A rental firm hires out small aircraft to building-site crews, who look over roofs with a camera and lift tools or samples in a sling. It needs a battery quadcopter on tall legs, so that the cargo hangs clear of the ground before take-off. Hirers land hard, carry the machine by whatever sticks out, and return it with broken legs. The firm's own staff repair it between hires, from stock, with hand tools. It works outdoors in dry weather, in sun, dust and wet grass, and travels ready to fly on a van shelf.

The firm already stocks three-blade 10 x 4.5 inch propellers with a 5 mm bore, and accessories that clamp to a MIL-STD-1913 rail. Both must fit. The cargo stays attached in flight; no release is wanted. A person must be able to cut all power without putting a hand near the blades.

| Need | Target or limit |
|---|---|
| Yearly volume | 200 |
| Payload | 3 kg |
| Mass ready to fly, without payload | at most 2.3 kg |
| Room on the shelf, any propeller position | 620 x 620 mm, 480 mm high |
| Hover, with a fifth of the charge left | 7 min without cargo, 5 min with 3 kg |
| Landing without lasting damage | 2 m/s, empty and with 3 kg |
| Camera view | 20° above the horizon to straight down |
| Cargo's load point above ground | at least 100 mm |
| Accessory rail | at least 90 mm long |
| Power disconnect | at least 60 mm from the blades; bears a 100 N pull |
| Sideways push at an aerial's tip | 10 N |
| Changing a broken leg or arm | 15 min, no soldering |

**Design reasoning**

**What the brief loads**

I budget 1.8 kg without payload. The metal frame chosen below may bring it nearer 2.0 kg, so I calculate with 2.0. With 3 kg of cargo the aircraft weighs 5 kg, or 49 N, and each rotor carries 12.3 N in hover. I expect about 36 N from each rotor at full speed, 144 N in all. That is 2.9 times the loaded weight, and in a full-power climb the cargo pulls with 3 × 144/5 = 86 N. A loaded landing at 2 m/s puts an estimated 98 N sideways on a foot.

**1. Rotor spacing: short arms before wide tips**

The motors stand on a 420 mm diagonal, 297 mm from their neighbours. With 254 mm propellers this leaves 43 mm between tips and fills 551 mm square. Spreading the rotors to the full 620 mm would lengthen the slim part of each arm from 144 to 193 mm. Its bending stress would rise by a third and its deflection 2.4 times, for clearance that nobody asked for.

**2. Arms that show their damage**

Each arm is 7075-T6 aluminium, 6 mm thick and 12 mm wide. Full thrust gives 36 × 144/(12 × 6²/6) = 72 MPa. The leg decides the alloy: 98 N at a foot 241 mm below gives 98 × 241/72 = 328 MPa. 6061 yields at about 276 MPa, 7075 at about 503. The same landing also pushes each foot up: 2.5 J in an arm of 8.8 N/mm makes √(2 × 2,500 × 8.8) = 210 N, and 210 × 174/72 = 507 MPa. That is too much. An arm 16 mm wide would see 507 × √(12/16) = 439 MPa, but is not in the model yet. Carbon laminate would be lighter, but a knocked laminate can crack inside under a sound face. A bent metal arm is plain to see when a hire comes back.

The roots lie between two 3 mm 6061 plates and bear on a central key. Each root is forked round a tongue that carries a board-stack screw. With its two own screws out, the arm draws straight out and the electronics stay in place.

**3. Tall legs at the arm ends**

The height adds up from the ground: 120 mm to the load eye, 74 to the rail's face, 12 for rail and belly plate, 29 for the belly bay, and 9 for bottom plate and arm, 244 in all. Legs under the body would stand round the cargo on a narrow base. At the arm ends the feet form a 340 mm square.

A leg is 9.5 mm 7075 tube with a 0.9 mm wall. It yields at 503 × 48/229 = 105 N sideways. It runs through a slit socket and the arm, and stops under a cap. One M3 screw grips it, so a leg is changed by loosening that screw. I estimate that an M2 would stay elastic only to about 60 N at the foot. The M3 is good for 60 × 5.03/2.07 = 146 N by thread area, and its ears are 10 mm wide across the slit to seat the head and give the thread 4.2 mm. The rest of the socket is not yet proved: a loaded landing puts about 98 × 244/15 = 1,590 N sideways on its mouth, and the ears, the thin wall and the two M2.5 screws must be calculated for that.

**4. Pack on top, disconnect underneath**

With the same hanger, a pack under the belly would lower the load point by its 34 mm and a 2 mm pad, to 84 mm. It therefore lies on the top plate under two straps. A plug beside it would bring hands up among the blades. Instead the main plug hangs under the tail, about 70 mm below the blades, and pulls downward. A printed holder traps its cap against the bottom plate.

The pack is 6S, 22.2 V and 2.2 Ah. Loaded hover takes about 4 × 122 W of ideal power. At about 50% efficiency overall it draws 44 A, and four fifths of the charge lasts 2.4 min. Five minutes would need about 5.3 Ah, since the larger pack must be lifted too. That is some 0.47 kg more, which takes the aircraft to 2.5 kg. I keep the mass limit and miss the loaded time; the 0.3 kg still free under it would allow only a 4 Ah pack and about 4 min. A question for the buyer: which comes first, 2.3 kg or the five minutes? The larger pack would also bring a loaded landing to 98 × √(5.5/5) = 103 N, against the legs' 105 N. It has 2.4 times the volume, so its room between nose cover, mast and propellers must still be checked.

**5. Rotor drives**

Bought 900 rpm/V outrunners drive the propellers directly. Loaded hover needs about 0.6 × 12.3/36 = 0.21 N m, against 0.35 N m lasting and 0.6 peak. Peak current is 57 A on 60 A channels. Two 5 × 11 × 5 mm bearings carry each shaft, and a flanged M5 lock nut holds the propeller on a toothed seat.

**6. One camera axis in the nose**

The aircraft itself can turn, so the camera only tilts. Camera and lens weigh 25 g about 36 mm from the axis, or 0.01 N m, against the micro servo's 0.08 N m lasting. Travel is 113°, from 23° up to straight down, through a notch in the belly plate. The servo has no brake.

**7. Cargo on the rail**

A 110 mm MIL-STD-1913 rail with ten slots serves accessories and cargo alike. A hook fixed to the belly could not be trimmed. Moving the shoe one slot shifts the loaded balance by 10 × 3/5 = 6 mm. The shoe locks with an M4 screw and carries a bent hanger whose eye lies within 4 mm of the centre.

**8. Aerials out of the blades' way**

Two blade aerials stand at the sides, between the front and rear propeller circles. A mast lifts the compass about 90 mm above the top plate, away from the battery leads; keys at both ends hold it to the nose. The mast's collar passes 12 mm from the rear propeller circles.

**9. Cables**

- Motor leads run along the arms in sleeves, tied twice.
- The main leads rise through the bottom plate to the speed controller.
- The pack's leads lie in an open notch, so they do not hold the top plate down.
- A regulator board in the nose makes 12 V for radio and camera and 5 V for the servo. Its four sockets all differ.
- The camera cable bows past the tilt axis.

**Making 200 a year**

This volume does not repay moulds or press tools.

- Plates and arm key: routed from sheet. Bottom plate, middle plate and key are 6061; the lightly stressed top and belly plates are phenolic laminate.
- Arms, leg sockets and rail shoe: milled, with inside corners that a cutter can follow.
- Rail, legs and mast: sawn from bar or tube, then finished by machining.
- Standoffs and leg plugs: turned.
- Leg caps and hanger: laser-cut 2.28 mm sheet; the hanger is bent. The battery pad is cut from 2 mm EPDM.
- Regulator board: FR4, placed and reflowed.
- Covers, servo housing, camera cradle, aerial carriers, mast socket, pod and plug holder: printed in ASA, which stands sunlight. Each has a flat face for the bed.
- Motors, propellers, servo, camera, radio, controllers, pack, plugs and screws: bought.

**Assembly and service**

1. Press nuts into the plates; lay key and arms on the bottom plate and close with the middle plate.
2. Fit stack screws, leg sockets, motors and the upper posts.
3. Pass the main leads up, screw on the plug holder, fit the speed controller, and solder while its pads lie open.
4. Add the flight controller, regulator board, servo and camera.
5. Fit the lower posts, aerials, and the belly plate with rail and radio.
6. Slide on the covers; close with the top plate, nose cover and mast.
7. Fit legs, shoe and hanger. Test without propellers.
8. Fit propellers and pack, and plug in last, from below.

To change an arm, unscrew the motor and leg fittings, cut two ties and undo two screws. The motor keeps its soldered leads.

**Check against the brief**

The model below has neither a leg socket proved for the loaded landing, nor the wider arms, nor the larger pack. The arms must be widened and the foot's 98 N worked out again for them. The socket must be calculated, strengthened where it falls short, and drop-tested with 3 kg of cargo before any aircraft is released for hire, as the legs' 105 N is only 7% above the estimated 98 N. The pack waits for the buyer's answer.

| Target | Verdict |
|---|---|
| 200 a year | Met: no moulds or press tools needed |
| 3 kg payload | Thrust 2.9 times weight by estimate; to be tested. The climb's 86 N gives the hanger's neck 86/(8 × 2.28) + 86 × 1/24 = 8 MPa, against 5052's 193; the rail joint is to be tested with a swinging load |
| 2.3 kg | About 2.0 kg estimated; to be weighed |
| 620 x 620 x 480 mm | Met: 551 x 551 x 429 |
| Hover 7 min empty | About 9 estimated, 2.4 × (5/2)^1.5 less the electronics' share; to be tested |
| Hover 5 min loaded | Missed: about 2.4 |
| Landing at 2 m/s | Empty: 98 × √(2/5) = 62 N, within the pinch screw's 146 N, and 321 MPa in the arms; the rest of the socket is to be calculated and tested. Loaded: missed, as the arms reach 507 MPa against 503, and the socket's wall and M2.5 screws are not shown to bear it |
| Camera view | Met: 23° up to straight down |
| Load point 100 mm | Met: 120 |
| Rail 90 mm | Met: 110 |
| Stocked parts fit | Met: 5 mm propeller shafts; rail 21.2 mm wide, 5.23 mm slots every 10.01 mm |
| Disconnect 60 mm from blades | Met: about 70 below them |
| 100 N pull | Met: 100 × 34/(27 × 3²/6) = 84 MPa in the tail plate, against 276; under 1 MPa in the holder's walls |
| 10 N on aerials | Blades about 8 MPa, against roughly 40 for ASA; mast 4, and its laminate bears more; the top aerial's screw joint is to be tested |
| Repair in 15 min | No soldering; time to be tested |

Other weak spots: the boards are not sealed against rain, and the pack has no main fuse, so the flight controller must watch its current. It cannot interrupt a short, so the main leads need a grommet in the metal plate. Dust and wet grass can reach boards and motors: the boards need a protective coating, and the bearings a trial in dust.

design.py (build123d, millimetres) builds the pieces and their assembly, and ends with product, the parts list, where each made piece names the folder of its shop programs. Its other words: bodies: what moves as one, the first standing still; joins: how the copies of a body hold; joints: a tree, each at 0 in the pose drawn; cables: drawn only; order: each copy with the way it comes from, and how far; show: about six seconds of the product at work; in_place: wound, tied or threaded where it sits; carries: the load of its use; yearly: how many are made in a year; spec: the ratings, loads, sizes and flows of such a product; drives: what moves each axis; tools: tool points with their payload; balances: it walks, flies, swims or balances. Part 1 of 3:

FILE: design.py
"""Tall-legged 10-inch quadcopter with a tilting camera and a fixed cargo hanger. The nose points to -y."""
import math

from build123d import *


PLATE_T, ARM_T = 3, 6
ARM_TOP = 244
SHORT_POST, POST_D = 20, 5
LONG_POST = ARM_T + PLATE_T + SHORT_POST
DECK = ARM_TOP - ARM_T                  # top of the bottom plate
BOTTOM_Z = DECK - PLATE_T
MIDDLE_TOP = ARM_TOP + PLATE_T
TOP_Z = DECK + LONG_POST
ROOF = TOP_Z + PLATE_T
BELLY_TOP = BOTTOM_Z - LONG_POST
BELLY_Z = BELLY_TOP - PLATE_T
M2_CLEAR, M25_CLEAR, M3_CLEAR, M4_CLEAR = 2.2, 2.7, 3.2, 4.5
PRINT_M2_CLEAR, PRINT_M3_CLEAR, TAPPING_PILOT, TAPPING_CLEAR = 2.4, 3.4, 1.7, 2.5
CLINCH_HOLE, CLINCH_H, INSERT_HOLE = 4.2, 1.5, 4
PRINT_PLAY = 0.3                        # a side, where a printed piece slips over another
POST_THREAD, POST_DRILL = 9, 11.5
WALL, SIDE_WALL = 1.6, 2.4

# ---- Body in plan
SPINE = 18.5                            # half the width of nose and tail
NOSE_Y, NOSE_RECESS, TAIL_Y = -107, 3.5, 132
HUB_X, HUB_Y, HUB_CUT = 40, 38, 10.5
WING_X, WING_REAR = 47.5, -66
STEP_X, STEP_Y = 24, -72
POST_X, FRONT_ROW, BELLY_ROW = 14.5, -103, 47
TAIL_ROWS = (100, 128)
LEAD_NOTCH_X, LEAD_NOTCH_Y = 7, (74, 94)        # the pack's leads are laid in here from the side
WING_POST_X, WING_ROW = 44, -70
COVER_ROW = -72
CABLE_SLOT_Y = -46
SERVO_SLOT, SERVO_SLOT_SIZE = (-3.3, -99.3), (11, 4.6)      # passes the servo's own 7.9 x 2.7 plug
SERVO_SLEEVE = (7.4, 2.2)


def pair(x, *rows):
    return [(side * x, y) for y in rows for side in (-1, 1)]


def polar(radius, angle):
    return radius * math.cos(math.radians(angle)), radius * math.sin(math.radians(angle))


NOSE_POSTS = pair(POST_X, FRONT_ROW, -BELLY_ROW)
TAIL_POSTS = pair(POST_X, *TAIL_ROWS)
WING_POSTS = pair(WING_POST_X, FRONT_ROW, WING_ROW)
STUD_POSTS = [(-POST_X, FRONT_ROW), *pair(POST_X, -BELLY_ROW)]     # a stud joins the standoffs above and below
REAR_POSTS = pair(POST_X, BELLY_ROW)
BELLY_POSTS = WING_POSTS + REAR_POSTS + STUD_POSTS
COVER_BOSSES = pair(POST_X, COVER_ROW)

# ---- Arms: u runs along an arm from the centre, v across it. Full thrust, 36 N, gives 72 MPa and lifts a motor 3 mm
ARM_ANGLES = (-45, 45, 135, 225)        # front right, rear right, rear left, front left
MOTOR_U, LEG_U = 210, 232
ARM_W, ROOT_W, PAD_R = 12, 24, 13
ROOT_END, TAPER_END = 48, 66
KEY_LOBE, KEY_PLAY = 4, 0.05            # half the width of the key's tongues
ARM_SCREW_U, ARM_SCREW_V = 40, 8
STACK_PITCH = 30.5                      # the standard board pattern
MOTOR_PCD = 19                          # the standard face of a 31 mm motor: four M3
STACK, STACK_U = pair(STACK_PITCH / 2, -STACK_PITCH / 2, STACK_PITCH / 2), STACK_PITCH / math.sqrt(2)
NEAR, FAR = (ARM_SCREW_U - ARM_SCREW_V) / math.sqrt(2), (ARM_SCREW_U + ARM_SCREW_V) / math.sqrt(2)
HUB_POSTS, HUB_NUTS = pair(NEAR, -FAR, FAR), pair(FAR, -NEAR, NEAR)
MOTOR_HOLES = [polar(MOTOR_PCD / 2, 45 + 90 * k) for k in range(4)]
LEAD_D, LEAD_PITCH = 2.6, 2.7
SLEEVE_U, SLEEVE_L, SLEEVE_W, SLEEVE_H, SLEEVE_WALL = 66, 100, 9.4, 4, 0.5
FRONT_TIES, REAR_TIES, TIE_W, TIE_T = (97, 135), (112, 160), 2.5, 1

# A leg springs back from 105 N sideways at its foot; a loaded landing at 2 m/s gives 98 N
LEG_D, LEG_WALL, LEG_LEAN, LEG_CHAMFER = 9.525, 0.9, 2, 0.4
LEG_HOLE, LEG_HOLE_U = 9.9, LEG_U + ARM_T / 2 * math.tan(math.radians(LEG_LEAN))      # the leg's end bears in the arm, 15 above the socket's mouth
LEG_RISE = LEG_D / 2 * math.sin(math.radians(LEG_LEAN))            # of a square end's rim over its middle
LEG_L = (ARM_TOP - 2 * LEG_RISE) / math.cos(math.radians(LEG_LEAN))
PLUG_D, PLUG_BORE, PLUG_L = 7.5, 5.5, 20
EAR_V, EAR_R, CAP_T, CAP_HOLE = 8.6, 2.8, 2.28, 7
SOCKET_R, SOCKET_H, SOCKET_FLANGE, SOCKET_BORE, SOCKET_LEAD_IN = 6.4, 9, 4, 9.6, 0.7
SOCKET_FLAT = EAR_V - 2.6               # a flat beside each ear keeps its M2.5 nut from turning
SOCKET_MOUTH = ((ARM_T + SOCKET_H) * math.tan(math.radians(LEG_LEAN)), 0, -SOCKET_H)
PINCH_U, PINCH_Z, PINCH_W, PINCH_END, SLIT = -8.5, -6, 10, -12, 1.6         # the M3 head clears the flange's fillet

# ---- Motors, bought complete and balanced
BASE_D, FOOT_H, SHOULDER_D, TUBE_D = 28, 5, 15, 14
SCALLOP_AT, SCALLOP_R = 17.5, 8.5
BEARING_D, BEARING_W, SEAT_D, WAIST_D = 11, 5, 10.995, 9.8
STATOR_D, STATOR_Z, STATOR_H, TEETH = 31, 11.5, 15, 12
STATOR_TOP = STATOR_Z + STATOR_H
LOW_BEARING, HIGH_BEARING = 2, STATOR_TOP - BEARING_W
COIL_END, COIL_IN, COIL_OUT, TOOTH_W = 2.5, 9, 14, 2.4
BELL_D, RING_BORE, RING_Z, RING_H = 37, 34, 9.5, 20
MAGNETS, MAGNET_T, MAGNET_L, MAGNET_ARC, COMB_H = 14, 1.2, 17, 21, 3
RING_TOP = RING_Z + RING_H
SPIGOT_D, BELL_BORE, BELL_CEILING, BELL_TOP = RING_BORE - 0.01, 32, 31, 33
BELL_HUB_D, BELL_HUB_Z, SEAT_BOSS_D, PROP_Z = 10, 27.5, 14, 34
SPOKES, SPOKE_W, VENT_R, VENT_Z = 6, 3.6, 8, 30.4
SEAT_TEETH, SEAT_TOOTH_H = 18, 0.4
SHAFT_D, JOURNAL_D, PRESS_D, COLLAR_D = 5, 4.99, 5.012, 6.6     # the journal slides in both bearings, and the O-ring preloads them
SHAFT_Z, SHAFT_TOP, SHAFT_THREAD_Z = 1.2, 50, 41
SHAFT_TAP, SHAFT_DRILL = 7, 9

# ---- Propellers, 10 x 4.5 x 3, bought. Rows: radius, leading edge y, trailing edge y, leading edge z, trailing edge z, thickness
BLADE = [(5, 4.5, -4.5, 5.2, 1, 3.4), (22, 10, -10, 7.8, 0, 2.9), (45, 13, -13, 8.2, -1, 2.3),
         (75, 11.4, -10, 6.1, 0.5, 1.8), (105, 7.6, -5.8, 4.1, 1.9, 1.3), (127, 3, -3, 2.9, 2, 1.1)]
BLADES, EDGE_LAND = 3, 0.4
HUB_D, HUB_H, HUB_BORE, HUB_DRAFT = 17, 9, 5.1, 0.6
NUT_FLANGE_D, NUT_FLANGE_H, NUT_H = 11.8, 1, 5.4        # DIN 6926 M5: 1,300 N on the hub is 15 MPa
ROTOR_TURNS = (34, 6, 1, 70)
ROTOR_HANDS = (1, -1, 1, -1)            # 1 turns anticlockwise from above

# ---- Board stack
BOARD_T, GROMMET_H, GROMMET_D, STACK_HOLE, STACK_NUT_H = 1.6, 5.2, 6, 4, 2.4
ESC_W, ESC_L, FC_W = 44, 46, 38
ESC_SEAT = MIDDLE_TOP + CLINCH_H
FC_SEAT = ESC_SEAT + GROMMET_H + STACK_NUT_H
ESC_Z, FC_Z = (seat + (GROMMET_H - BOARD_T) / 2 for seat in (ESC_SEAT, FC_SEAT))
PHASE_X, PHASE_ROWS, PAD_H = 20.6, (21, 16.5, 12), 0.4
POWER_X, POWER_PAD_W, POWER_PAD_Y = 6, 9, (20, 29)
PAD_TOP = ESC_Z + BOARD_T + PAD_H
FEED_X, FUSE_W, FUSE_L, FUSE_LAP = 3.3, 2.7, 6.1, 1.5       # the fuse has one end on the plus pad
CAPACITOR_D, CAPACITOR_L, CAPACITOR_Y = 12.5, 20, 39
REG_W, REG_L, REG_Y, REG_SPACER = 31, 44, -75, 4
REG_Z = DECK + REG_SPACER
REG_HOLES = pair(11.5, -18.5, 18.5)
# The board's sockets: middle, pitch and nets from left to right. JST XH, JST PH, a 2.54 mm servo header and JST GH, so that no two plugs swap
REG_PLUGS = {"battery": (-3.6, 17.8, 2.5, ("VBAT", "GND")), "radio": (3.6, 0, 2, ("GND", "+12V")),
             "servo": (SERVO_SLOT[0], -16.8, 2.54, ("GND", "+5V", "PULSE")), "controller": (4.6, -17.5, 1.25, ("PULSE", "GND"))}
RADIO_W, RADIO_L, RADIO_H = 36, 58, 16
COAX_Y, COAX_Z, COAX_SOCKET, COAX_NOSE, COAX_PLUG_L = 20, BELLY_TOP + 9, 3, 2.4, 8      # MMCX, in the open behind the antenna brackets
RADIO_HOLES = pair(14, -24, 24)

# ---- Nose and camera
COVER_W, COVER_FRONT, COVER_REAR, COVER_H, COVER_FLANGE = 23, -100, -42.5, 8, 1.6
TILT_Y, TILT_Z, TILT_UP = -94, BELLY_TOP + 7, 23
CAMERA_X, CAMERA_W, CAMERA_BACK, CAMERA_DEPTH, CAMERA_PEAK, LENS_D = 29, 40, 26, 15, 7, 17
CAMERA_HOLES = pair(4, -8.5, 8.5)
CASE_SCREW = (-12, 9)                   # in the camera's inner side: up from its middle, forward from its back
SERVO_X, SERVO_L, SERVO_W, SERVO_H, SERVO_NOSE = -12, 23, 12, 22, 6       # a standard micro servo
LUG_Z, LUG_T, LUGS, GEARS_TOP, SPLINE_D, SPLINE_TOP = 16, 2, (-8.5, 19.5), 26, 4.8, 29.5
HORN_T, HORN_TOP, HORN_HOLES = 2, 30.5, (9, 14)
CRADLE_X, CRADLE_T, CRADLE_END, CRADLE_H = SERVO_X + HORN_TOP, 4, 40, 25
HOUSING_FACE, HOUSING_NECK, HOUSING_FLOOR, HOUSING_BORE = SERVO_X + LUG_Z, 11, 5.4, 6.4
HOUSING_HOLES = [(HOUSING_FACE - HOUSING_NECK / 2, y) for y in (-89.5, -81)]        # screwed from below
NOTCH_X, NOTCH_Y = (14, 38), -82        # room in the belly plate for cradle and camera cable

# ---- Blade antennas: x outward, heights from the bottom plate's underside
FIN_LEAN, FIN_W, FIN_T, FIN_FOOT, FIN_L, FIN_INNER = 15, 28, 5.6, 61.5, 76, 41
TANG_L, TANG_INNER, FORK_PLAY = 23, 39, 0.1
FIN_SCREW_IN, FIN_SCREW_ROWS, GROOVE_IN, GROOVE_W, GROOVE_KNEE = 8, (-5, -18), 3, 2, 2
RADIATOR_W, RADIATOR_L, RADIATOR_T, RADIATOR_IN, RADIATOR_UP, POCKET = 9, 50, 0.8, 8, 14, 1.6
LID_T, LID_W = 1, 17
BRACKET_T, BRACKET_H, BRACKET_FLANGE, BRACKET_INNER = 12, 27, 4, 22
BRACKET_HOLES = [(33.5, -10), (33.5, 10)]

# ---- Battery and plugs
PAD_T = 2
PACK_W, PACK_H, PACK_FRONT, PACK_REAR = 41, 34, -41, 66
PACK_Z = ROOF + PAD_T
PACK_TOP = PACK_Z + PACK_H
STRAP_W, STRAP_T, STRAP_X, STRAP_ROWS = 16, 1.2, 35, (-4, 17)
BALANCE_AT, BALANCE_LEAN = (2.5, 62, 315), 22
BALANCE_PITCH, BALANCE_WIRE, BALANCE_CRIMP = 2.5, 1.8, 3                               # JST XH, seven ways
CHARGE_AT, CHARGE_W, CHARGE_T, CHARGE_GRIP, CHARGE_NOSE, CHARGE_PITCH = (7, 74, 294), 15.6, 8, 8, 7.6, 7.2      # XT60, the pack's yellow charging plug
# The main plug, a QS8, hangs under the tail on the centre line. It is gripped 70 mm below the blades and pulled downward
MAIN_Y, MAIN_W, MAIN_T, MAIN_PITCH, MAIN_PIN, MAIN_ENGAGE = 82, 32, 15, 16, 8, 12
MAIN_MALE, MAIN_FEMALE, MAIN_CAP, MAIN_CAP_STEP = 30, 22, 12, 1.5
MAIN_LEAD_D, MAIN_LEAD_R, MAIN_SLACK, PACK_LEADS_X = 6.3, 19.5, 8, (17, 10)         # 8 AWG silicone
HOLDER_WALL, HOLDER_LEDGE, HOLDER_EAR = 2.4, 3, 4
HOLDER_HOLES = pair(13.5, MAIN_Y)

MAST_Y, MAST_D, MAST_BORE, MAST_L = 111, 22, 20, 80
MAST_FLANGE, COLLAR_R, COLLAR_H, MAST_PINCH, MAST_EAR_W = 3, 14, 25, (17, 17), 12
MAST_KEY_W, MAST_KEY_H, MAST_NOTCH_W, MAST_NOTCH_L = 4, 5.5, 4.2, 8     # a key at each end keeps the compass within 1 degree of the nose
MAST_Z = ROOF + MAST_FLANGE
POD_Z = MAST_Z + MAST_L
POD_D, POD_SLEEVE, POD_FLOOR, POD_H, POD_LID = 42, 14, 3, 22, 2
POD_SCREWS = [polar(18, 90 * k) for k in range(4)]
GNSS_W, GNSS_Z, GNSS_HOLES = 26, 8, [(-10, -10), (10, -10), (8, 10)]        # the board fits one way only
GNSS_SOCKET = (7, -2)                   # U.FL
SMA_D, SMA_PITCH, SMA_L, SMA_ENGAGE, SMA_FLATS, SMA_HEX_H, SMA_TAIL = 6.35, 0.706, 11, 5, 8, 2, 3        # SMA bulkhead jack, 1/4-36
HELIX_D, HELIX_H, HELIX_GAP = 27, 52, 0.4       # the antenna seats on the jack's face, clear of the lid
SEAL_BORE, SEAL_CORD, SEAL_GROOVE = 12, 1.5, (2.1, 0.8)

# ---- Rail, to MIL-STD-1913, and the fixed hanger
RAIL_W, RAIL_NECK, RAIL_H, RAIL_BEVEL, RAIL_LAND = 21.2, 15.6, 9.4, 2.5, 0.55
SLOT_W, SLOT_DEPTH, SLOT_PITCH, SLOTS = 5.23, 3, 10.01, 10
RAIL_FRONT, RAIL_L = -68, 110
RAIL_LEAD_IN, RAIL_CORNER = 1, 1.5      # chamfers at both ends, on the working face and in plan
RAIL_SLOTS = [RAIL_FRONT + RAIL_L / 2 + SLOT_PITCH * (k - (SLOTS - 1) / 2) for k in range(SLOTS)]
RAIL_SCREWS = [(0, RAIL_SLOTS[k] + SLOT_PITCH / 2) for k in (0, 2, 9)]
RAIL_Z = BELLY_Z - RAIL_H
SHOE_Y, SHOE_W, SHOE_L, SHOE_DOWN, SHOE_UP, SHOE_GAP, SHOE_MOUTH = RAIL_SLOTS[7], 33, 20, 9.3, 6.6, 0.3, 16.8
SHOE_GROOVE = 3                         # the straight part under each jaw
FLARE_ANGLE, FLARE_Y, FLARE_R = 20, 8, 8        # each jaw swings out about a point so far inside its groove: 1.2 of lead-in
HANGER_T, HANGER_HEAD, HANGER_W, HANGER_NECK, HANGER_L, HANGER_LIP = 2.28, 24, 17, 41, 79, 10.5
HANGER_HOLES, HANGER_Z, SHOE_THREAD = (-6.5, 6.5), -5, 11
SENSOR_HOLES = pair(5.5, -29)
HANGER_EYE, HANGER_NOTCH, HANGER_BEND_R = (3.5, -65), 6, 2.5

ON_FLOOR = (Align.CENTER, Align.CENTER, Align.MIN)
UNDER = (Align.CENTER, Align.CENTER, Align.MAX)
UP = (0, 0, 1)


def outline(corners, plane=Plane.XY):
    """A flat shape through corners (x, y) or (x, y, radius)."""
    with BuildSketch() as sketch:
        Polygon(*[corner[:2] for corner in corners], align=None)
        for x, y, radius in (corner for corner in corners if len(corner) == 3):
            fillet(sketch.vertices().sort_by_distance((x, y, 0))[0], radius)
    return plane * sketch.sketch


def both_sides(half):
    return half + [(-x, *rest) for x, *rest in reversed(half)]


def both_edges(half):
    return half + [(x, -y, *rest) for x, y, *rest in reversed(half)]


def circles(places, diameter, plane=Plane.XY):
    with BuildSketch() as sketch:
        with Locations(*places):
            Circle(diameter / 2)
    return plane * sketch.sketch


def section(corners):
    """The half section (radius, z) of a round piece."""
    return outline(corners, Plane.XZ)


def eared(radius):
    """The plan of a leg's fittings: a round middle and two ears."""
    with BuildSketch() as sketch:
        Circle(radius)
        with Locations((0, EAR_V), (0, -EAR_V)):
            Circle(EAR_R)
        lean = math.degrees(math.asin((radius - EAR_R) / EAR_V))
        (x0, y0), (x1, y1) = polar(radius, lean), polar(EAR_R, lean)
        Polygon(*both_sides([(x1, -EAR_V - y1), (x0, -y0), (x0, y0), (x1, EAR_V + y1)]), align=None)
    return sketch.sketch


# ======== Frame
NOSE_EDGE = [(8, NOSE_Y + NOSE_RECESS, 3), (11.5, NOSE_Y, 3)]
HUB_EDGE = [(HUB_X - HUB_CUT, -HUB_Y, 3), (HUB_X, HUB_CUT - HUB_Y, 3), (HUB_X, HUB_Y - HUB_CUT, 3), (HUB_X - HUB_CUT, HUB_Y, 3)]
TAIL_EDGE = [(SPINE, HUB_Y, 5), (SPINE, TAIL_Y, 4)]


def make_bottom_plate():
    with BuildPart() as plate:
        wing = [(WING_X, NOSE_Y, 3.5), (WING_X, WING_REAR, 3.5), (SPINE, WING_REAR, 6), (SPINE, -HUB_Y, 5)]
        extrude(outline(both_sides(NOSE_EDGE + wing + HUB_EDGE + TAIL_EDGE)), PLATE_T, dir=UP)
        with BuildSketch():
            with Locations(*NOSE_POSTS, *TAIL_POSTS, *WING_POSTS, *REAR_POSTS, *HUB_POSTS, *HUB_NUTS, *STACK):
                Circle(M3_CLEAR / 2)
            with Locations(*[(x, REG_Y + y) for x, y in REG_HOLES]):
                Circle(M25_CLEAR / 2)
            with Locations(*[(side * x, y) for x, y in BRACKET_HOLES for side in (-1, 1)], *HOUSING_HOLES, *HOLDER_HOLES):
                Circle(CLINCH_HOLE / 2)
            with Locations((0, CABLE_SLOT_Y)):
                SlotOverall(18, 7)
            with Locations(SERVO_SLOT):
                RectangleRounded(*SERVO_SLOT_SIZE, 1.8)
            with Locations(*pair(CAPACITOR_D / 2 + TIE_T / 2, CAPACITOR_Y + CAPACITOR_L / 2)):
                Circle(M3_CLEAR / 2)
            with Locations((0, MAIN_Y)):                # the main leads
                SlotCenterToCenter(MAIN_PITCH, MAIN_LEAD_D + 4, rotation=90)
            with Locations((0, sum(TAIL_ROWS) / 2 + 1)):        # lightening windows
                RectangleRounded(18, 24, 5)
            with Locations((0, WING_REAR)):
                RectangleRounded(18, 14, 5)
            Circle(10)
        extrude(amount=PLATE_T, mode=Mode.SUBTRACT)
    return plate.part


def make_middle_plate():
    with BuildPart() as plate:
        waist = [(9, HUB_Y - 6, 8), (SPINE - 2, HUB_Y, 5)]
        extrude(outline(both_sides([(x, -y, r) for x, y, r in waist] + HUB_EDGE + waist[::-1])), PLATE_T, dir=UP)
        with BuildSketch():
            with Locations(*HUB_POSTS):
                Circle(M3_CLEAR / 2)
            with Locations(*HUB_NUTS, *STACK):
                Circle(CLINCH_HOLE / 2)
            Circle(6)
        extrude(amount=PLATE_T, mode=Mode.SUBTRACT)
    return plate.part


def make_top_plate():
    with BuildPart() as plate:
        nose = [(SPINE, NOSE_Y, 4), (SPINE, STEP_Y, 2), (STEP_X, STEP_Y, 2), (STEP_X, -HUB_Y, 3)]
        (start, end), half = LEAD_NOTCH_Y, NOSE_EDGE + nose + HUB_EDGE + TAIL_EDGE
        notch = [(SPINE, start, 2), (LEAD_NOTCH_X, start, 5), (LEAD_NOTCH_X, end, 5), (SPINE, end, 2)]
        extrude(outline(half[:-1] + notch + both_sides(half)[len(half) - 1:]), PLATE_T, dir=UP)
        with BuildSketch():
            with Locations(*NOSE_POSTS, *TAIL_POSTS, *HUB_POSTS, *COVER_BOSSES):
                Circle(M3_CLEAR / 2)
            with Locations(*pair(STRAP_X, *STRAP_ROWS)):
                RectangleRounded(3.8, STRAP_W + 3, 1.8)
            with Locations((0, COVER_ROW)):             # service window under the nose cover
                RectangleRounded(16, 46, 4)
            with Locations(*pair(11, -14, 14), (0, 50)):        # lightening windows
                RectangleRounded(14, 20, 4)
            with Locations((0, MAST_Y)):                # passes the CAN cable's plug
                Circle(5)
        extrude(amount=PLATE_T, mode=Mode.SUBTRACT)
    return plate.part


def make_belly_plate():
    rear = BELLY_ROW + 4.5
    body = [(WING_X, NOSE_Y, 3.5), (WING_X, WING_REAR, 3.5), (SPINE, WING_REAR, 12), (SPINE, rear, 4)]
    notch = [(NOTCH_X[0], NOSE_Y + 2, 2), (NOTCH_X[0], NOTCH_Y, 3), (NOTCH_X[1], NOTCH_Y, 3), (NOTCH_X[1], NOSE_Y, 2)]
    scallops = [(-41, NOSE_Y, 6), (-35, NOSE_Y + 4, 8), (-23, NOSE_Y + 4, 8), (-17.5, NOSE_Y, 4), (-11.5, NOSE_Y, 4), (-7, NOSE_Y + 2, 8)]
    with BuildPart() as plate:
        extrude(outline(scallops + notch + both_sides(body)), PLATE_T, dir=UP)
        extrude(circles(BELLY_POSTS + RADIO_HOLES + RAIL_SCREWS, M3_CLEAR), PLATE_T, mode=Mode.SUBTRACT)
    return plate.part


def make_arm():
    """Its forked root passes the stack screw: with its two screws out, the arm draws straight out of the closed hub."""
    root, half = ROOT_W / 2, ARM_W / 2
    edge = [(root, -root, 1), (ROOT_END, -root, 12), (TAPER_END, -half, 30), (MOTOR_U - 21, -half, 12), (MOTOR_U - 6, -PAD_R, 12),
            (MOTOR_U + 8, -PAD_R, 10), (LEG_U - 7, -9, 5), (LEG_U + 1.5, -EAR_V - EAR_R - 1.4, 2.6), (LEG_U + 7.6, -3, 7)]
    with BuildPart() as arm:
        extrude(outline(both_edges(edge)), ARM_T, dir=UP)
        with BuildSketch():
            SlotCenterToCenter(2 * STACK_U, 2 * KEY_LOBE)
        extrude(amount=ARM_T, mode=Mode.SUBTRACT)
        fillet([e for e in arm.edges().filter_by(Axis.Z) if abs(e.center().X - root) < 0.01 and abs(e.center().Y) < KEY_LOBE + 0.01], 2)
        with BuildSketch():
            with Locations((ARM_SCREW_U, ARM_SCREW_V), (ARM_SCREW_U, -ARM_SCREW_V)):
                Circle(M3_CLEAR / 2)
            with Locations((MOTOR_U, 0)):
                Circle(4.5)
                with Locations(*MOTOR_HOLES):
                    Circle(M3_CLEAR / 2)
            with Locations((LEG_HOLE_U, 0)):
                Circle(LEG_HOLE / 2)
            with Locations((LEG_U, EAR_V), (LEG_U, -EAR_V)):
                Circle(M25_CLEAR / 2)
        extrude(amount=ARM_T, mode=Mode.SUBTRACT)
    return arm.part


def make_arm_key():
    """The four roots bear on it; its tongues keep them from swivelling and carry the stack screws"""
    half = ROOT_W / 2 - KEY_PLAY
    with BuildPart() as key:
        with BuildSketch() as plan:
            RectangleRounded(2 * half, 2 * half, 1)
            for angle in (0, 90):
                SlotCenterToCenter(2 * STACK_U, 2 * (KEY_LOBE - KEY_PLAY), rotation=angle)
            fillet([v for v in plan.vertices() if min(abs(v.X), abs(v.Y)) < KEY_LOBE and max(abs(v.X), abs(v.Y)) < ROOT_W / 2], 2 - KEY_PLAY)
            Circle(8, mode=Mode.SUBTRACT)
            with PolarLocations(STACK_U, 4):
                Circle(M3_CLEAR / 2, mode=Mode.SUBTRACT)
        extrude(amount=ARM_T)
    return key.part


def make_standoff(length):
    point = 0.75                        # of the 2.5 mm tap drill
    bore = [(1.75, 0), (1.5, 0.25), (1.5, POST_THREAD), (1.25, POST_THREAD)]
    skin = [(POST_D / 2 - 0.2, 0), (POST_D / 2, 0.2)]
    if length > 2 * (POST_DRILL + point):
        bore += [(1.25, POST_DRILL), (0, POST_DRILL + point)]
    with BuildPart() as standoff:
        lower = bore[::-1] + skin
        revolve(section(lower + [(r, length - z) for r, z in reversed(lower)]), Axis.Z)
    return standoff.part


def make_short_standoff():
    return make_standoff(SHORT_POST)


def make_long_standoff():
    return make_standoff(LONG_POST)


# ======== Legs
def make_leg():
    with BuildPart() as leg:
        with BuildSketch():
            Circle(LEG_D / 2)
            Circle(LEG_D / 2 - LEG_WALL, mode=Mode.SUBTRACT)
        extrude(amount=-LEG_L)
        chamfer(leg.faces().sort_by(Axis.Z)[-1].outer_wire().edges(), LEG_CHAMFER)
    return leg.part


def make_leg_plug():
    with BuildPart() as plug:
        Cylinder(PLUG_D / 2, PLUG_L, align=UNDER)
        chamfer(plug.edges().filter_by(GeomType.CIRCLE).sort_by(Axis.Z)[-1], 0.4)
        Cylinder(PLUG_BORE / 2, PLUG_L, align=UNDER, mode=Mode.SUBTRACT)
    return plug.part


def socket_collar():
    with BuildSketch() as plan:
        Circle(SOCKET_R)
        Rectangle(3 * SOCKET_R, 2 * SOCKET_FLAT, mode=Mode.INTERSECT)
        with Locations((PINCH_END / 2, 0)):
            RectangleRounded(-PINCH_END, PINCH_W, 1)
        fillet([v for v in plan.vertices() if -SOCKET_R < v.X < -1 and abs(abs(v.Y) - PINCH_W / 2) < 0.01], 2.5)
    return plan.sketch


def socket_flange():
    with BuildSketch() as plan:
        add(eared(SOCKET_R))
        with Locations((PINCH_END / 2, 0)):
            RectangleRounded(-PINCH_END, PINCH_W, 1)
        fillet([v for v in plan.vertices() if -SOCKET_R < v.X < -1 and abs(abs(v.Y) - PINCH_W / 2) < 0.01], 2.5)
    return plan.sketch


def make_leg_socket():
    with BuildPart() as socket:
        extrude(socket_collar(), SOCKET_H, dir=(0, 0, -1))
        extrude(socket_flange(), SOCKET_FLANGE, dir=(0, 0, -1))
        with Locations(Pos(*SOCKET_MOUTH) * Rot(0, -LEG_LEAN, 0)):
            Cylinder(SOCKET_BORE / 2, 3 * SOCKET_H, mode=Mode.SUBTRACT)
            Cone(SOCKET_BORE / 2 + SOCKET_LEAD_IN + 1, SOCKET_BORE / 2 + SOCKET_LEAD_IN - 1, 2, mode=Mode.SUBTRACT)
        extrude(circles([(0, EAR_V), (0, -EAR_V)], M25_CLEAR), -SOCKET_H, mode=Mode.SUBTRACT)
        with Locations((PINCH_END / 2 - 1, 0, 0)):
            Box(-PINCH_END, SLIT, SOCKET_H, align=UNDER, mode=Mode.SUBTRACT)
        extrude(circles([(PINCH_U, PINCH_Z)], 3, Plane.XZ), PINCH_W / 2, mode=Mode.SUBTRACT)
        extrude(circles([(PINCH_U, PINCH_Z)], M3_CLEAR, Plane.XZ), -PINCH_W / 2, mode=Mode.SUBTRACT)
    return socket.part


def make_leg_cap():
    with BuildPart() as cap:
        extrude(eared(SOCKET_R), CAP_T, dir=UP)
        extrude(circles([(0, EAR_V), (0, -EAR_V)], M25_CLEAR), CAP_T, mode=Mode.SUBTRACT)
        Cylinder(CAP_HOLE / 2, CAP_T, align=ON_FLOOR, mode=Mode.SUBTRACT)
    return cap.part


# ======== Motors
def make_motor_base():
    tube, seat, waist = TUBE_D / 2 - 0.02, SEAT_D / 2, WAIST_D / 2      # the tube leaves a glue line for the stator
    with BuildPart() as base:
        revolve(section([(seat + 0.3, 0), (BASE_D / 2 - 0.3, 0), (BASE_D / 2, 0.3), (BASE_D / 2, FOOT_H - 0.5), (BASE_D / 2 - 0.5, FOOT_H),
                         (SHOULDER_D / 2, FOOT_H), (SHOULDER_D / 2, STATOR_Z), (tube, STATOR_Z), (tube, STATOR_TOP - 0.4), (tube - 0.4, STATOR_TOP),
                         (seat + 0.3, STATOR_TOP), (seat, STATOR_TOP - 0.3), (seat, HIGH_BEARING), (waist, HIGH_BEARING),
                         (waist, LOW_BEARING + BEARING_W), (seat, LOW_BEARING + BEARING_W), (seat, 0.3)]), Axis.Z)
        with BuildSketch():
            with PolarLocations(SCALLOP_AT, 4):
                Circle(SCALLOP_R)
            with Locations(*MOTOR_HOLES):
                Circle(1.5)
        extrude(amount=FOOT_H, mode=Mode.SUBTRACT)
    return base.part


def make_stator():
    with BuildPart() as stator:
        with BuildSketch():
            Circle(STATOR_D / 2)
            Circle(COIL_OUT + 0.4, mode=Mode.SUBTRACT)
            with PolarLocations(STATOR_D / 2, TEETH, 180 / TEETH):
                Rectangle(4, 1.6, mode=Mode.SUBTRACT)
            Circle(COIL_IN - 0.3)
            with PolarLocations((COIL_IN + COIL_OUT) / 2, TEETH):
                Rectangle(COIL_OUT - COIL_IN + 1.6, TOOTH_W)
            Circle(TUBE_D / 2, mode=Mode.SUBTRACT)
        extrude(amount=STATOR_H)
    return stator.part


def make_winding():
    """Twelve coils, and the ring of wire that links them under the stack."""
    with BuildPart() as coil:
        with BuildSketch(Plane.YZ.offset(COIL_IN)):
            with Locations((0, STATOR_H / 2)):
                SlotOverall(STATOR_H + 2 * COIL_END - 1, 4.4, rotation=90)
        with BuildSketch(Plane.YZ.offset(COIL_OUT)):
            with Locations((0, STATOR_H / 2)):
                SlotOverall(STATOR_H + 2 * COIL_END, 6.4, rotation=90)
        loft()
        Box(2 * STATOR_D, TOOTH_W, STATOR_H, align=ON_FLOOR, mode=Mode.SUBTRACT)
    with BuildPart() as winding:
        with PolarLocations(0, TEETH):
            add(coil.part)
        revolve(section([(COIL_IN + 0.5, -COIL_END), (COIL_OUT - 1.5, -COIL_END), (COIL_OUT - 1.5, -1.2), (COIL_IN + 0.5, -1.2)]), Axis.Z)
    return winding.part


def bell_vent():
    """One of the windows between the spokes; it runs out through the rim."""
    half, shift = 180 / SPOKES, SPOKE_W / 2 / math.sin(math.pi / SPOKES)
    near, far = (VENT_R - shift) * math.tan(math.radians(half)), (BELL_D / 2 + 5 - shift) * math.tan(math.radians(half))
    return outline(both_edges([(VENT_R, -near, 1.8), (BELL_D / 2 + 5, -far)]))


def make_bell_cap():
    """A comb under its rim spaces the magnets, and the teeth of its seat bite into the propeller's hub."""
    gap, ring = 360 / MAGNETS - MAGNET_ARC, SPIGOT_D / 2 - 0.3
    with BuildPart() as tooth:
        revolve(section([(BELL_BORE / 2, -COMB_H), (ring, -COMB_H), (ring, 0), (BELL_BORE / 2, 0)]), Axis.Z, gap - 0.2)
    with BuildPart() as furrow:
        extrude(outline([(0, -SEAT_TOOTH_H), (1.5 * SEAT_TOOTH_H, 0), (-1.5 * SEAT_TOOTH_H, 0)], Plane.YZ.offset(SHAFT_D / 2 + 1.5)), SEAT_BOSS_D / 4, dir=(1, 0, 0))
    with BuildPart() as cap:
        revolve(section([(SHAFT_D / 2 + 0.3, BELL_HUB_Z), (BELL_HUB_D / 2, BELL_HUB_Z), (BELL_HUB_D / 2, BELL_CEILING), (BELL_BORE / 2, BELL_CEILING),
                         (BELL_BORE / 2, BELL_HUB_Z), (SPIGOT_D / 2 - 0.3, BELL_HUB_Z), (SPIGOT_D / 2, BELL_HUB_Z + 0.3), (SPIGOT_D / 2, RING_TOP),
                         (BELL_D / 2, RING_TOP), (BELL_D / 2, BELL_TOP - 1), (BELL_D / 2 - 1, BELL_TOP), (SEAT_BOSS_D / 2, BELL_TOP),
                         (SEAT_BOSS_D / 2, PROP_Z), (SHAFT_D / 2, PROP_Z), (SHAFT_D / 2, BELL_HUB_Z + 0.3)]), Axis.Z)
        vent = Pos(0, 0, VENT_Z) * bell_vent()
        extrude([face for k in range(SPOKES) for face in (Rot(0, 0, k * 360 / SPOKES) * vent).faces()], PROP_Z - VENT_Z, dir=UP, mode=Mode.SUBTRACT)
        with Locations((0, 0, BELL_HUB_Z)), PolarLocations(0, MAGNETS, MAGNET_ARC + 0.1):
            add(tooth.part)
        with Locations((0, 0, PROP_Z)), PolarLocations(0, SEAT_TEETH):
            add(furrow.part, mode=Mode.SUBTRACT)
    return cap.part


def make_flux_ring():
    with BuildPart() as ring:
        Cylinder(BELL_D / 2, RING_H, align=ON_FLOOR)
        chamfer(ring.edges().filter_by(GeomType.CIRCLE).sort_by(Axis.Z)[0], 0.4)
        Cylinder(RING_BORE / 2, RING_H, align=ON_FLOOR, mode=Mode.SUBTRACT)
    return ring.part


def make_magnet():
    outer = RING_BORE / 2 - 0.03
    with BuildPart() as magnet:
        revolve(section([(outer - MAGNET_T, 0), (outer, 0), (outer, MAGNET_L), (outer - MAGNET_T, MAGNET_L)]), Axis.Z, MAGNET_ARC)
    return magnet.part


def make_motor_shaft():
    r = SHAFT_D / 2
    with BuildPart() as shaft:
        revolve(section([(0, SHAFT_Z + SHAFT_DRILL + 0.75), (1.25, SHAFT_Z + SHAFT_DRILL), (1.25, SHAFT_Z + SHAFT_TAP), (1.5, SHAFT_Z + SHAFT_TAP),
                         (1.5, SHAFT_Z), (r - 0.3, SHAFT_Z), (JOURNAL_D / 2, SHAFT_Z + 0.3), (JOURNAL_D / 2, STATOR_TOP),
                         (COLLAR_D / 2, STATOR_TOP), (COLLAR_D / 2, BELL_HUB_Z),
                         (PRESS_D / 2, BELL_HUB_Z), (PRESS_D / 2, PROP_Z - 0.6), (r, PROP_Z - 0.3), (r, SHAFT_TOP - 0.6), (r - 0.6, SHAFT_TOP), (0, SHAFT_TOP)]), Axis.Z)
    return shaft.part


def make_bearing_inner():
    with BuildPart() as ring:
        Cylinder(3.45, BEARING_W, align=ON_FLOOR)
        Cylinder(SHAFT_D / 2, BEARING_W, align=ON_FLOOR, mode=Mode.SUBTRACT)
    return ring.part


def make_bearing_outer():
    r = BEARING_D / 2
    with BuildPart() as ring:
        revolve(section([(4.6, 0), (r, 0), (r, BEARING_W), (4.6, BEARING_W), (4.6, BEARING_W - 0.3), (3.5, BEARING_W - 0.3), (3.5, 0.3), (4.6, 0.3)]), Axis.Z)
    return ring.part


def aerofoil(row, hand):
    """A blade's section: flat below, thickest at a third of the chord, with a land at both edges."""
    r, lead_y, trail_y, lead_z, trail_z, thick = row

    def point(f, rise):
        return r, hand * (lead_y + f * (trail_y - lead_y)), lead_z + f * (trail_z - lead_z) + rise

    crown = [(0, 0), (0.06, 0.42), (0.16, 0.8), (0.33, 1), (0.55, 0.85), (0.8, 0.43), (1, 0)]
    upper = [point(f, EDGE_LAND / 2 + h * (thick - EDGE_LAND)) for f, h in crown]
    with BuildLine() as edge:
        add(Edge.make_spline([Vector(p) for p in upper], parameters=[f for f, _ in crown]))
        Polyline(upper[-1], point(1, -EDGE_LAND / 2), point(0, -EDGE_LAND / 2), upper[0])
    return Face(edge.wire())


def make_propeller(hand):
    with BuildPart() as blade:
        loft([aerofoil(row, hand) for row in BLADE])
    with BuildPart() as propeller:
        Cone(HUB_D / 2, HUB_D / 2 - HUB_H * math.tan(math.radians(HUB_DRAFT)), HUB_H, align=ON_FLOOR)
        with PolarLocations(0, BLADES):
            add(blade.part)
        Cylinder(HUB_BORE / 2, HUB_H, align=ON_FLOOR, mode=Mode.SUBTRACT)
    return propeller.part


def make_anticlockwise_propeller():
    return make_propeller(1)


def make_clockwise_propeller():
    return make_propeller(-1)


def make_lead_sleeve():
    with BuildPart() as sleeve:
        with BuildSketch(Plane.YZ):
            with Locations((0, SLEEVE_H / 2)):
                SlotOverall(SLEEVE_W, SLEEVE_H)
                SlotOverall(SLEEVE_W - 2 * SLEEVE_WALL, SLEEVE_H - 2 * SLEEVE_WALL, mode=Mode.SUBTRACT)
        extrude(amount=SLEEVE_L)
    return sleeve.part


def make_servo_sleeve():
    """It keeps the servo's lead from chafing in the bottom plate"""
    width, thick = SERVO_SLEEVE
    with BuildPart() as sleeve:
        with BuildSketch():
            SlotOverall(width, thick)
            SlotOverall(width - 2 * SLEEVE_WALL, thick - 2 * SLEEVE_WALL, mode=Mode.SUBTRACT)
        extrude(amount=3 * PLATE_T)
    return sleeve.part


def make_arm_tie():
    half = ARM_W / 2
    inside = both_sides([(half, -ARM_T), (half, 0), (SLEEVE_W / 2 - 0.6, SLEEVE_H, 1)])
    outside = both_sides([(half + TIE_T, -ARM_T - TIE_T, 1), (half + TIE_T, 0.3, 1), (SLEEVE_W / 2, SLEEVE_H + TIE_T, 2)])
    with BuildPart() as tie:
        extrude(outline(outside, Plane.YZ), TIE_W / 2, both=True)
        with Locations(Pos(0, half - 0.7, SLEEVE_H / 2) * Rot(-62, 0, 0)):      # its head, on the arm's upper edge
            Box(4.4, 4.4, 2.8, align=ON_FLOOR)
        extrude(outline(inside, Plane.YZ), TIE_W, both=True, mode=Mode.SUBTRACT)
    return tie.part


# ======== Covers
def make_nose_shell():
    inner, rear = SPINE - WALL, -BELLY_ROW
    with BuildPart() as shell:
        extrude(outline(both_sides(NOSE_EDGE + [(SPINE, NOSE_Y, 4), (SPINE, rear)])), LONG_POST, dir=UP)
        extrude(outline(both_sides([(7.5, NOSE_Y + NOSE_RECESS + WALL), (POST_X, NOSE_Y + 3), (inner, FRONT_ROW), (inner, rear - 6), (POST_X, rear - 3), (POST_X, rear + 1)])), LONG_POST, dir=UP, mode=Mode.SUBTRACT)
        extrude(circles(NOSE_POSTS, 2 * (SPINE - POST_X) - 0.2), LONG_POST)
        extrude(circles(NOSE_POSTS, POST_D + 2 * PRINT_PLAY), LONG_POST, mode=Mode.SUBTRACT)
        extrude(circles(COVER_BOSSES, 2 * (SPINE - POST_X) - 0.2, Plane.XY.offset(LONG_POST)), -9)
        extrude(circles(COVER_BOSSES, INSERT_HOLE, Plane.XY.offset(LONG_POST)), -7, mode=Mode.SUBTRACT)
    return shell.part


def make_nose_cover():
    middle, length = (COVER_FRONT + COVER_REAR) / 2, COVER_REAR - COVER_FRONT
    with BuildPart() as cover:
        flange = [(8, NOSE_Y + NOSE_RECESS + 1, 2), (11.5, NOSE_Y + 0.5, 2), (SPINE - 0.5, NOSE_Y + 0.5, 3.4), (SPINE - 0.5, COVER_REAR, 2)]
        extrude(outline(both_sides(flange)), COVER_FLANGE, dir=UP)
        with Locations((0, middle, 0)):
            Box(COVER_W, length, COVER_H, align=ON_FLOOR)
        chamfer(cover.edges().group_by(Axis.Z)[-1], 0.6)
        with BuildSketch():                             # its hollow narrows to a short bridge
            with Locations((0, middle)):
                Rectangle(COVER_W - 2 * WALL, length - 2 * WALL)
        extrude(amount=COVER_H - WALL, taper=40, mode=Mode.SUBTRACT)
        extrude(circles(NOSE_POSTS + COVER_BOSSES, PRINT_M3_CLEAR), COVER_FLANGE, mode=Mode.SUBTRACT)
    return cover.part


def make_side_cover():
    x, y, cut = HUB_X - 0.3, HUB_Y - 0.3, HUB_CUT - 0.2
    inner_x, inner_y, inner_cut = x - SIDE_WALL, y - SIDE_WALL, cut - SIDE_WALL * (2 - math.sqrt(2))
    wall = [(NEAR, -y), (x - cut, -y, 2), (x, cut - y, 2), (x, y - cut, 2), (x - cut, y, 2), (NEAR, y),
            (NEAR, inner_y), (inner_x - inner_cut, inner_y), (inner_x, inner_y - inner_cut),
            (inner_x, inner_cut - inner_y), (inner_x - inner_cut, -inner_y), (NEAR, -inner_y)]
    with BuildPart() as cover:
        extrude(outline(wall), SHORT_POST, dir=UP)
        extrude(circles([(NEAR, -FAR), (NEAR, FAR)], 7.9), SHORT_POST)
        extrude(circles([(NEAR, -FAR), (NEAR, FAR)], POST_D + 2 * PRINT_PLAY), SHORT_POST, mode=Mode.SUBTRACT)
        with PolarLocations(ROOT_END - 1, 2, -45, 180):         # the motor leads leave here
            Box(6, 3 * LEAD_PITCH + 1.2, 5, align=ON_FLOOR, mode=Mode.SUBTRACT)
        with Locations(*[(x, row, 10) for row in (-19, -13, 13, 19)]):      # vents
            Box(6, 3, 10, mode=Mode.SUBTRACT)
    return cover.part


# ======== Camera axis. Servo, output and horn have their axis along z; cradle along x, looking to -y; the camera looks to +z
def make_servo_housing():
    front, rear = TILT_Y + LUGS[0] - 3.5, TILT_Y + LUGS[1] + 3.5
    low, shelf, height = TILT_Z - SERVO_W / 2 - BOTTOM_Z, TILT_Z + SERVO_W / 2 + 2.5 - BOTTOM_Z, BOTTOM_Z - TILT_Z
    face = Plane.YZ.offset(HOUSING_FACE)
    with BuildPart() as housing:
        extrude(outline([(front, low), (rear, low), (rear, shelf, 2), (front, shelf, 2)], face), HOUSING_FACE - SERVO_X, dir=(-1, 0, 0))
        extrude(outline([(TILT_Y - 1, shelf - 2), (rear, shelf - 2), (rear, 0), (TILT_Y - 1, 0)], face), HOUSING_NECK, dir=(-1, 0, 0))
        with Locations((0, TILT_Y - SERVO_NOSE + SERVO_L / 2, -height)):
            Box(30, SERVO_L + 2 * PRINT_PLAY, SERVO_W + 2 * PRINT_PLAY, mode=Mode.SUBTRACT)
        extrude(circles([(TILT_Y + y, -height) for y in LUGS], TAPPING_PILOT, face), -7, mode=Mode.SUBTRACT)
        extrude(circles(HOUSING_HOLES, PRINT_M3_CLEAR), -HOUSING_FLOOR, mode=Mode.SUBTRACT)
        extrude(circles(HOUSING_HOLES, HOUSING_BORE, Plane.XY.offset(-HOUSING_FLOOR)), -height, mode=Mode.SUBTRACT)
    return housing.part


def make_servo_case():
    middle = SERVO_L / 2 - SERVO_NOSE
    with BuildPart() as case:
        with BuildSketch():
            with Locations((middle, 0)):
                RectangleRounded(SERVO_L, SERVO_W, 0.8)
        extrude(amount=SERVO_H)
        with Locations((middle, 0, LUG_Z)):
            Box(LUGS[1] - LUGS[0] + 4.4, SERVO_W, LUG_T, align=ON_FLOOR)
        Cylinder(SERVO_W / 2 - 0.2, GEARS_TOP, align=ON_FLOOR)
        with Locations((6, 0)):
            Cylinder(2.8, GEARS_TOP, align=ON_FLOOR)
        extrude(circles([(x, 0) for x in LUGS], 2.3), SERVO_H, mode=Mode.SUBTRACT)
        with Locations((0, 0, GEARS_TOP)):
            Cylinder(SPLINE_D / 2 + 0.05, 6, align=UNDER, mode=Mode.SUBTRACT)
    return case.part


def spline():
    """The standard micro servo spline, 20 teeth."""
    return outline([polar(SPLINE_D / 2 - 0.3 * (k % 2), k * 9) for k in range(40)])


def make_servo_output():
    with BuildPart() as output:
        with Locations((0, 0, GEARS_TOP)):
            Cylinder(SPLINE_D / 2, 5.95, align=UNDER)
        extrude(Pos(0, 0, GEARS_TOP) * spline(), SPLINE_TOP - GEARS_TOP, dir=UP)
        with Locations((0, 0, SPLINE_TOP)):
            Cylinder(1, 5, align=UNDER, mode=Mode.SUBTRACT)
    return output.part


def make_servo_horn():
    with BuildPart() as horn:
        with Locations((0, 0, HORN_TOP)):
            Cylinder(3.8, 4, align=UNDER)
        with BuildSketch(Plane.XY.offset(HORN_TOP)):
            with Locations((-HORN_HOLES[1] / 2, 0)):
                SlotCenterToCenter(HORN_HOLES[1], 5.4)
        extrude(amount=-HORN_T)
        extrude(Pos(0, 0, GEARS_TOP) * spline(), SPLINE_TOP - GEARS_TOP, dir=UP, mode=Mode.SUBTRACT)
        extrude(circles([(0, 0)], 2.2), HORN_TOP, mode=Mode.SUBTRACT)
        extrude(circles([(-x, 0) for x in HORN_HOLES], 2), HORN_TOP, mode=Mode.SUBTRACT)
    return horn.part


def make_camera_cradle():
    side, back = Plane.YZ.offset(CRADLE_X), Plane.XZ.offset(CAMERA_BACK)
    with BuildPart() as cradle:
        extrude(outline(both_edges([(-CAMERA_BACK, -CRADLE_H / 2), (CRADLE_T - CAMERA_BACK, -CRADLE_H / 2), (-14, -5.5, 8), (5.5, -5.5, 5)]), side), CRADLE_T, dir=(1, 0, 0))
        extrude(outline(both_edges([(CRADLE_X, -CRADLE_H / 2), (CRADLE_END, -CRADLE_H / 2, 3)]), back), CRADLE_T, dir=(0, 1, 0))
        extrude(circles([(0, 0)], 5, side), CRADLE_T, mode=Mode.SUBTRACT)
        extrude(circles([(-y, 0) for y in HORN_HOLES], M2_CLEAR, side), CRADLE_T, mode=Mode.SUBTRACT)
        extrude(circles([(CAMERA_X + x, z) for x, z in CAMERA_HOLES], PRINT_M2_CLEAR, back), -CRADLE_T, mode=Mode.SUBTRACT)
        extrude(circles([(CAMERA_X, 0)], 7.5, back), -CRADLE_T, mode=Mode.SUBTRACT)
    return cradle.part


def make_camera():
    """Its back lies on z = 0; the face is a low pyramid with a ribbed scoop in each side."""
    with BuildPart() as camera:
        with BuildSketch():
            RectangleRounded(CAMERA_W, CAMERA_W, 3.5)
        extrude(amount=CAMERA_DEPTH)
        with BuildSketch(Plane.XY.offset(CAMERA_DEPTH)):
            RectangleRounded(CAMERA_W - 1.4, CAMERA_W - 1.4, 3)
        with BuildSketch(Plane.XY.offset(CAMERA_DEPTH + CAMERA_PEAK)):
            RectangleRounded(LENS_D + 1, LENS_D + 1, 6)
        loft()
        with BuildSketch(Plane.XY.offset(CAMERA_DEPTH + 0.3)):
            with PolarLocations(CAMERA_W / 2 + 2, 4):
                Ellipse(12, 9)
            with PolarLocations(CAMERA_W / 2 - 5, 4):
                with GridLocations(1, 4, 1, 2):
                    Rectangle(10, 0.8, mode=Mode.SUBTRACT)
        extrude(amount=CAMERA_PEAK, mode=Mode.SUBTRACT)
        with Locations((0, 0, CAMERA_DEPTH + CAMERA_PEAK)):
            Cylinder(LENS_D / 2 - 0.5, 6, align=UNDER, mode=Mode.SUBTRACT)
        extrude(circles(CAMERA_HOLES, 2), 4.5, mode=Mode.SUBTRACT)
        Box(6, 3, 2, align=ON_FLOOR, mode=Mode.SUBTRACT)        # socket
        extrude(circles([CASE_SCREW], 3, Plane.YZ.offset(-CAMERA_W / 2)), 7, mode=Mode.SUBTRACT)
        underside = Plane.XZ.offset(CAMERA_W / 2)               # status lamp and microphone
        extrude(circles([(-2, 4)], 2.4, underside), -1, mode=Mode.SUBTRACT)
        extrude(circles([(1, 4)], 1, underside), -1, mode=Mode.SUBTRACT)
    return camera.part


def make_lens_barrel():
    r = LENS_D / 2 - 0.5
    with BuildPart() as barrel:
        revolve(section([(0, -6), (r, -6), (r, 1), (r - 0.4, 1.4), (r - 1.2, 1.4), (r - 1.2, 0.5), (r - 1.8, 0.5), (r - 1.8, 2.2), (r - 3, 2.2),
                         (r - 3.4, 1.4), (2, 0.8), (2, 0), (0, 0)]), Axis.Z)
    return barrel.part


def make_lens():
    with BuildPart() as lens:
        Cylinder(2, 1.2, align=ON_FLOOR)
        fillet(lens.edges().sort_by(Axis.Z)[-1], 0.6)
    return lens.part


# ======== Blade antennas
def on_fin(inward, up):
    """A point of a blade, from the foot of its outer edge."""
    s, c = math.sin(math.radians(FIN_LEAN)), math.cos(math.radians(FIN_LEAN))
    return FIN_FOOT + up * s - inward * c, up * c + inward * s


def fin_at(inward, z):
    return FIN_FOOT + z * math.tan(math.radians(FIN_LEAN)) - inward / math.cos(math.radians(FIN_LEAN)), z

def fin_strip(width, start, end):
    return [on_fin(RADIATOR_IN + side * width / 2, up) for side, up in ((1, start), (-1, start), (-1, end), (1, end))]


FIN_KNEE = (FIN_INNER, (FIN_INNER - fin_at(FIN_W, 0)[0]) / math.tan(math.radians(FIN_LEAN)))
FIN_FACE = Plane.XZ.offset(-FIN_T / 2)
FIN_SCREWS = [fin_at(FIN_SCREW_IN, z) for z in FIN_SCREW_ROWS]
GROOVE = [(RADIATOR_IN, RADIATOR_UP), (GROOVE_IN, GROOVE_KNEE), (GROOVE_IN, -TANG_L - 4)]       # the coaxial lead's way: inward, up


def make_antenna_blade():
    shape = [(TANG_INNER, -TANG_L, 1), (*fin_at(0, -TANG_L), 1), (*on_fin(0, FIN_L), 0.8), (*on_fin(FIN_W, FIN_L), 5),
             FIN_KNEE, (FIN_INNER, -PRINT_PLAY), (TANG_INNER, -PRINT_PLAY)]
    groove = [on_fin(inward + side * GROOVE_W / 2, up) for side in (-1, 1) for inward, up in GROOVE[::side]]
    with BuildPart() as blade:
        extrude(outline(shape, FIN_FACE), FIN_T, dir=(0, -1, 0))
        extrude(outline(fin_strip(RADIATOR_W + 0.6, RADIATOR_UP - 0.3, RADIATOR_UP + RADIATOR_L + 0.3), FIN_FACE), POCKET, dir=(0, -1, 0), mode=Mode.SUBTRACT)
        extrude(outline(groove, FIN_FACE), POCKET, dir=(0, -1, 0), mode=Mode.SUBTRACT)
        extrude(circles(FIN_SCREWS, M25_CLEAR, FIN_FACE), FIN_T, mode=Mode.SUBTRACT)
    return blade.part


def make_antenna_lid():
    shape = [fin_at(0.3, 0.4), (*on_fin(0.3, FIN_L - 0.5), 1.2), (*on_fin(LID_W - 1, FIN_L - 11), 3), on_fin(LID_W + 3, 25), (FIN_INNER + 0.5, 12), (FIN_INNER + 0.5, 0.4)]
    with BuildPart() as lid:
        extrude(outline(shape, FIN_FACE), LID_T, dir=(0, 1, 0))
    return lid.part


def make_radiator():
    with BuildPart() as radiator:
        extrude(outline(fin_strip(RADIATOR_W, RADIATOR_UP, RADIATOR_UP + RADIATOR_L), FIN_FACE.offset(POCKET)), RADIATOR_T, dir=(0, 1, 0))
    return radiator.part


def make_antenna_bracket():
    """A fork, open outward and below: some 50 N of each screw's 300 close its cheeks, and the rest grips the blade's tang."""
    with BuildPart() as bracket:
        extrude(outline([(BRACKET_INNER, 0), (BRACKET_INNER, -BRACKET_H, 2), (*fin_at(-1.5, -BRACKET_H), 1), fin_at(-1.5, 0)], Plane.XZ), BRACKET_T / 2, both=True)
        with BuildSketch():
            with Locations((BRACKET_HOLES[0][0], 0)):
                RectangleRounded(9, 28, 3)
        extrude(amount=-BRACKET_FLANGE)
        extrude(circles(BRACKET_HOLES, PRINT_M3_CLEAR), -BRACKET_FLANGE, mode=Mode.SUBTRACT)
        with Locations((TANG_INNER - FORK_PLAY, 0)):
            Box(FIN_W, FIN_T + 2 * FORK_PLAY, BRACKET_H, align=(Align.MIN, Align.CENTER, Align.MAX), mode=Mode.SUBTRACT)
        extrude(circles(FIN_SCREWS, M25_CLEAR, Plane.XZ), BRACKET_T / 2, both=True, mode=Mode.SUBTRACT)
    return bracket.part


# ======== Mast
def mast_key(root, tip):
    """The section of a key on the front wall of a bore for the mast, from the height root to its sloped tip."""
    wall, reach, slope = MAST_D / 2 + 1, MAST_BORE / 2 - 0.4, math.copysign(1.7, tip - root)
    return outline([(-wall, root), (-reach, root), (-reach, tip - slope), (-reach - abs(slope), tip), (-wall, tip)], Plane.YZ)


def make_mast_socket():
    with BuildPart() as socket:
        extrude(outline(both_sides([(SPINE + 1, TAIL_ROWS[0] - 4, 4), (SPINE + 1, TAIL_Y, 4)])), MAST_FLANGE, dir=UP)
        with Locations((0, MAST_Y)):
            Cylinder(COLLAR_R, COLLAR_H, align=ON_FLOOR)
            with Locations((0, MAST_PINCH[0] - 1.5)):
                Box(MAST_EAR_W, 11, COLLAR_H, align=ON_FLOOR)
            with Locations((0, 0, MAST_FLANGE)):
                Cylinder(MAST_D / 2 + 0.1, COLLAR_H, align=ON_FLOOR, mode=Mode.SUBTRACT)
                with Locations((0, MAST_PINCH[0], 2)):
                    Box(1.6, 16, COLLAR_H, align=ON_FLOOR, mode=Mode.SUBTRACT)
            with Locations((0, 0, COLLAR_H)):
                Cone(MAST_D / 2, MAST_D / 2 + 0.8, 0.8, align=UNDER, mode=Mode.SUBTRACT)
            Cylinder(5, MAST_FLANGE, align=ON_FLOOR, mode=Mode.SUBTRACT)
        extrude(circles([(MAST_Y + MAST_PINCH[0], MAST_PINCH[1])], PRINT_M3_CLEAR, Plane.YZ), MAST_EAR_W, both=True, mode=Mode.SUBTRACT)
        extrude(Pos(0, MAST_Y) * mast_key(MAST_FLANGE, MAST_FLANGE + MAST_KEY_H), MAST_KEY_W / 2, both=True)
        extrude(circles(TAIL_POSTS, PRINT_M3_CLEAR), MAST_FLANGE, mode=Mode.SUBTRACT)
    return socket.part


def make_mast():
    with BuildPart() as mast:
        with BuildSketch():
            Circle(MAST_D / 2)
            Circle(MAST_BORE / 2, mode=Mode.SUBTRACT)
        extrude(amount=MAST_L)
        with BuildSketch(Plane.XZ):
            with Locations((0, 0), (0, MAST_L)):
                SlotOverall(2 * MAST_NOTCH_L, MAST_NOTCH_W, rotation=90)
        extrude(amount=MAST_D, mode=Mode.SUBTRACT)
    return mast.part


def make_pod():
    r, bore = POD_D / 2, MAST_D / 2 + PRINT_PLAY
    flare = POD_FLOOR - (r - bore - WALL)
    with BuildPart() as pod:
        revolve(section([(bore + 0.4, -POD_SLEEVE), (bore + WALL + 0.4, -POD_SLEEVE), (bore + WALL + 0.4, flare - 1.5), (r, POD_FLOOR - 1.5), (r, POD_H),
                         (r - WALL, POD_H), (r - WALL, POD_FLOOR), (bore - 2, POD_FLOOR), (bore - 2, 1.9), (bore, -0.1), (bore, 0.4 - POD_SLEEVE)]), Axis.Z)
        extrude(mast_key(POD_FLOOR - 1, -MAST_KEY_H), MAST_KEY_W / 2, both=True)
        with Locations((0, 0, POD_FLOOR)):
            with Locations(*POD_SCREWS):
                Cylinder(2.9, POD_H - POD_FLOOR, align=ON_FLOOR)
            with Locations(*GNSS_HOLES):
                Cylinder(2.6, GNSS_Z - POD_FLOOR, align=ON_FLOOR)
        extrude(circles(POD_SCREWS, TAPPING_PILOT, Plane.XY.offset(POD_H)), -7, mode=Mode.SUBTRACT)
        extrude(circles(GNSS_HOLES, TAPPING_PILOT, Plane.XY.offset(GNSS_Z)), -6, mode=Mode.SUBTRACT)
    return pod.part


def hexagon(flats):
    with BuildSketch() as sketch:
        RegularPolygon(flats / 2, 6, major_radius=False)
    return sketch.sketch


def make_pod_lid():
    """The jack's hexagon lies in a pocket underneath, so that the lid takes the antenna's tightening."""
    with BuildPart() as lid:
        Cylinder(POD_D / 2, POD_LID, align=ON_FLOOR)
        chamfer(lid.edges().sort_by(Axis.Z)[-1], 0.6)
        Cylinder(SMA_FLATS + 2, SMA_HEX_H, align=UNDER)
        extrude(hexagon(SMA_FLATS + PRINT_PLAY), -SMA_HEX_H, mode=Mode.SUBTRACT)
        extrude(circles(POD_SCREWS, TAPPING_CLEAR), POD_LID, mode=Mode.SUBTRACT)
        Cylinder(SMA_D / 2 + 0.15, POD_LID, align=ON_FLOOR, mode=Mode.SUBTRACT)
    return lid.part


def make_antenna_jack():
    with BuildPart() as jack:
        extrude(hexagon(SMA_FLATS), -SMA_HEX_H)
        Cylinder(SMA_D / 2, SMA_L, align=ON_FLOOR)
        Cylinder(1.5, SMA_HEX_H + SMA_TAIL, align=UNDER)
    return jack.part
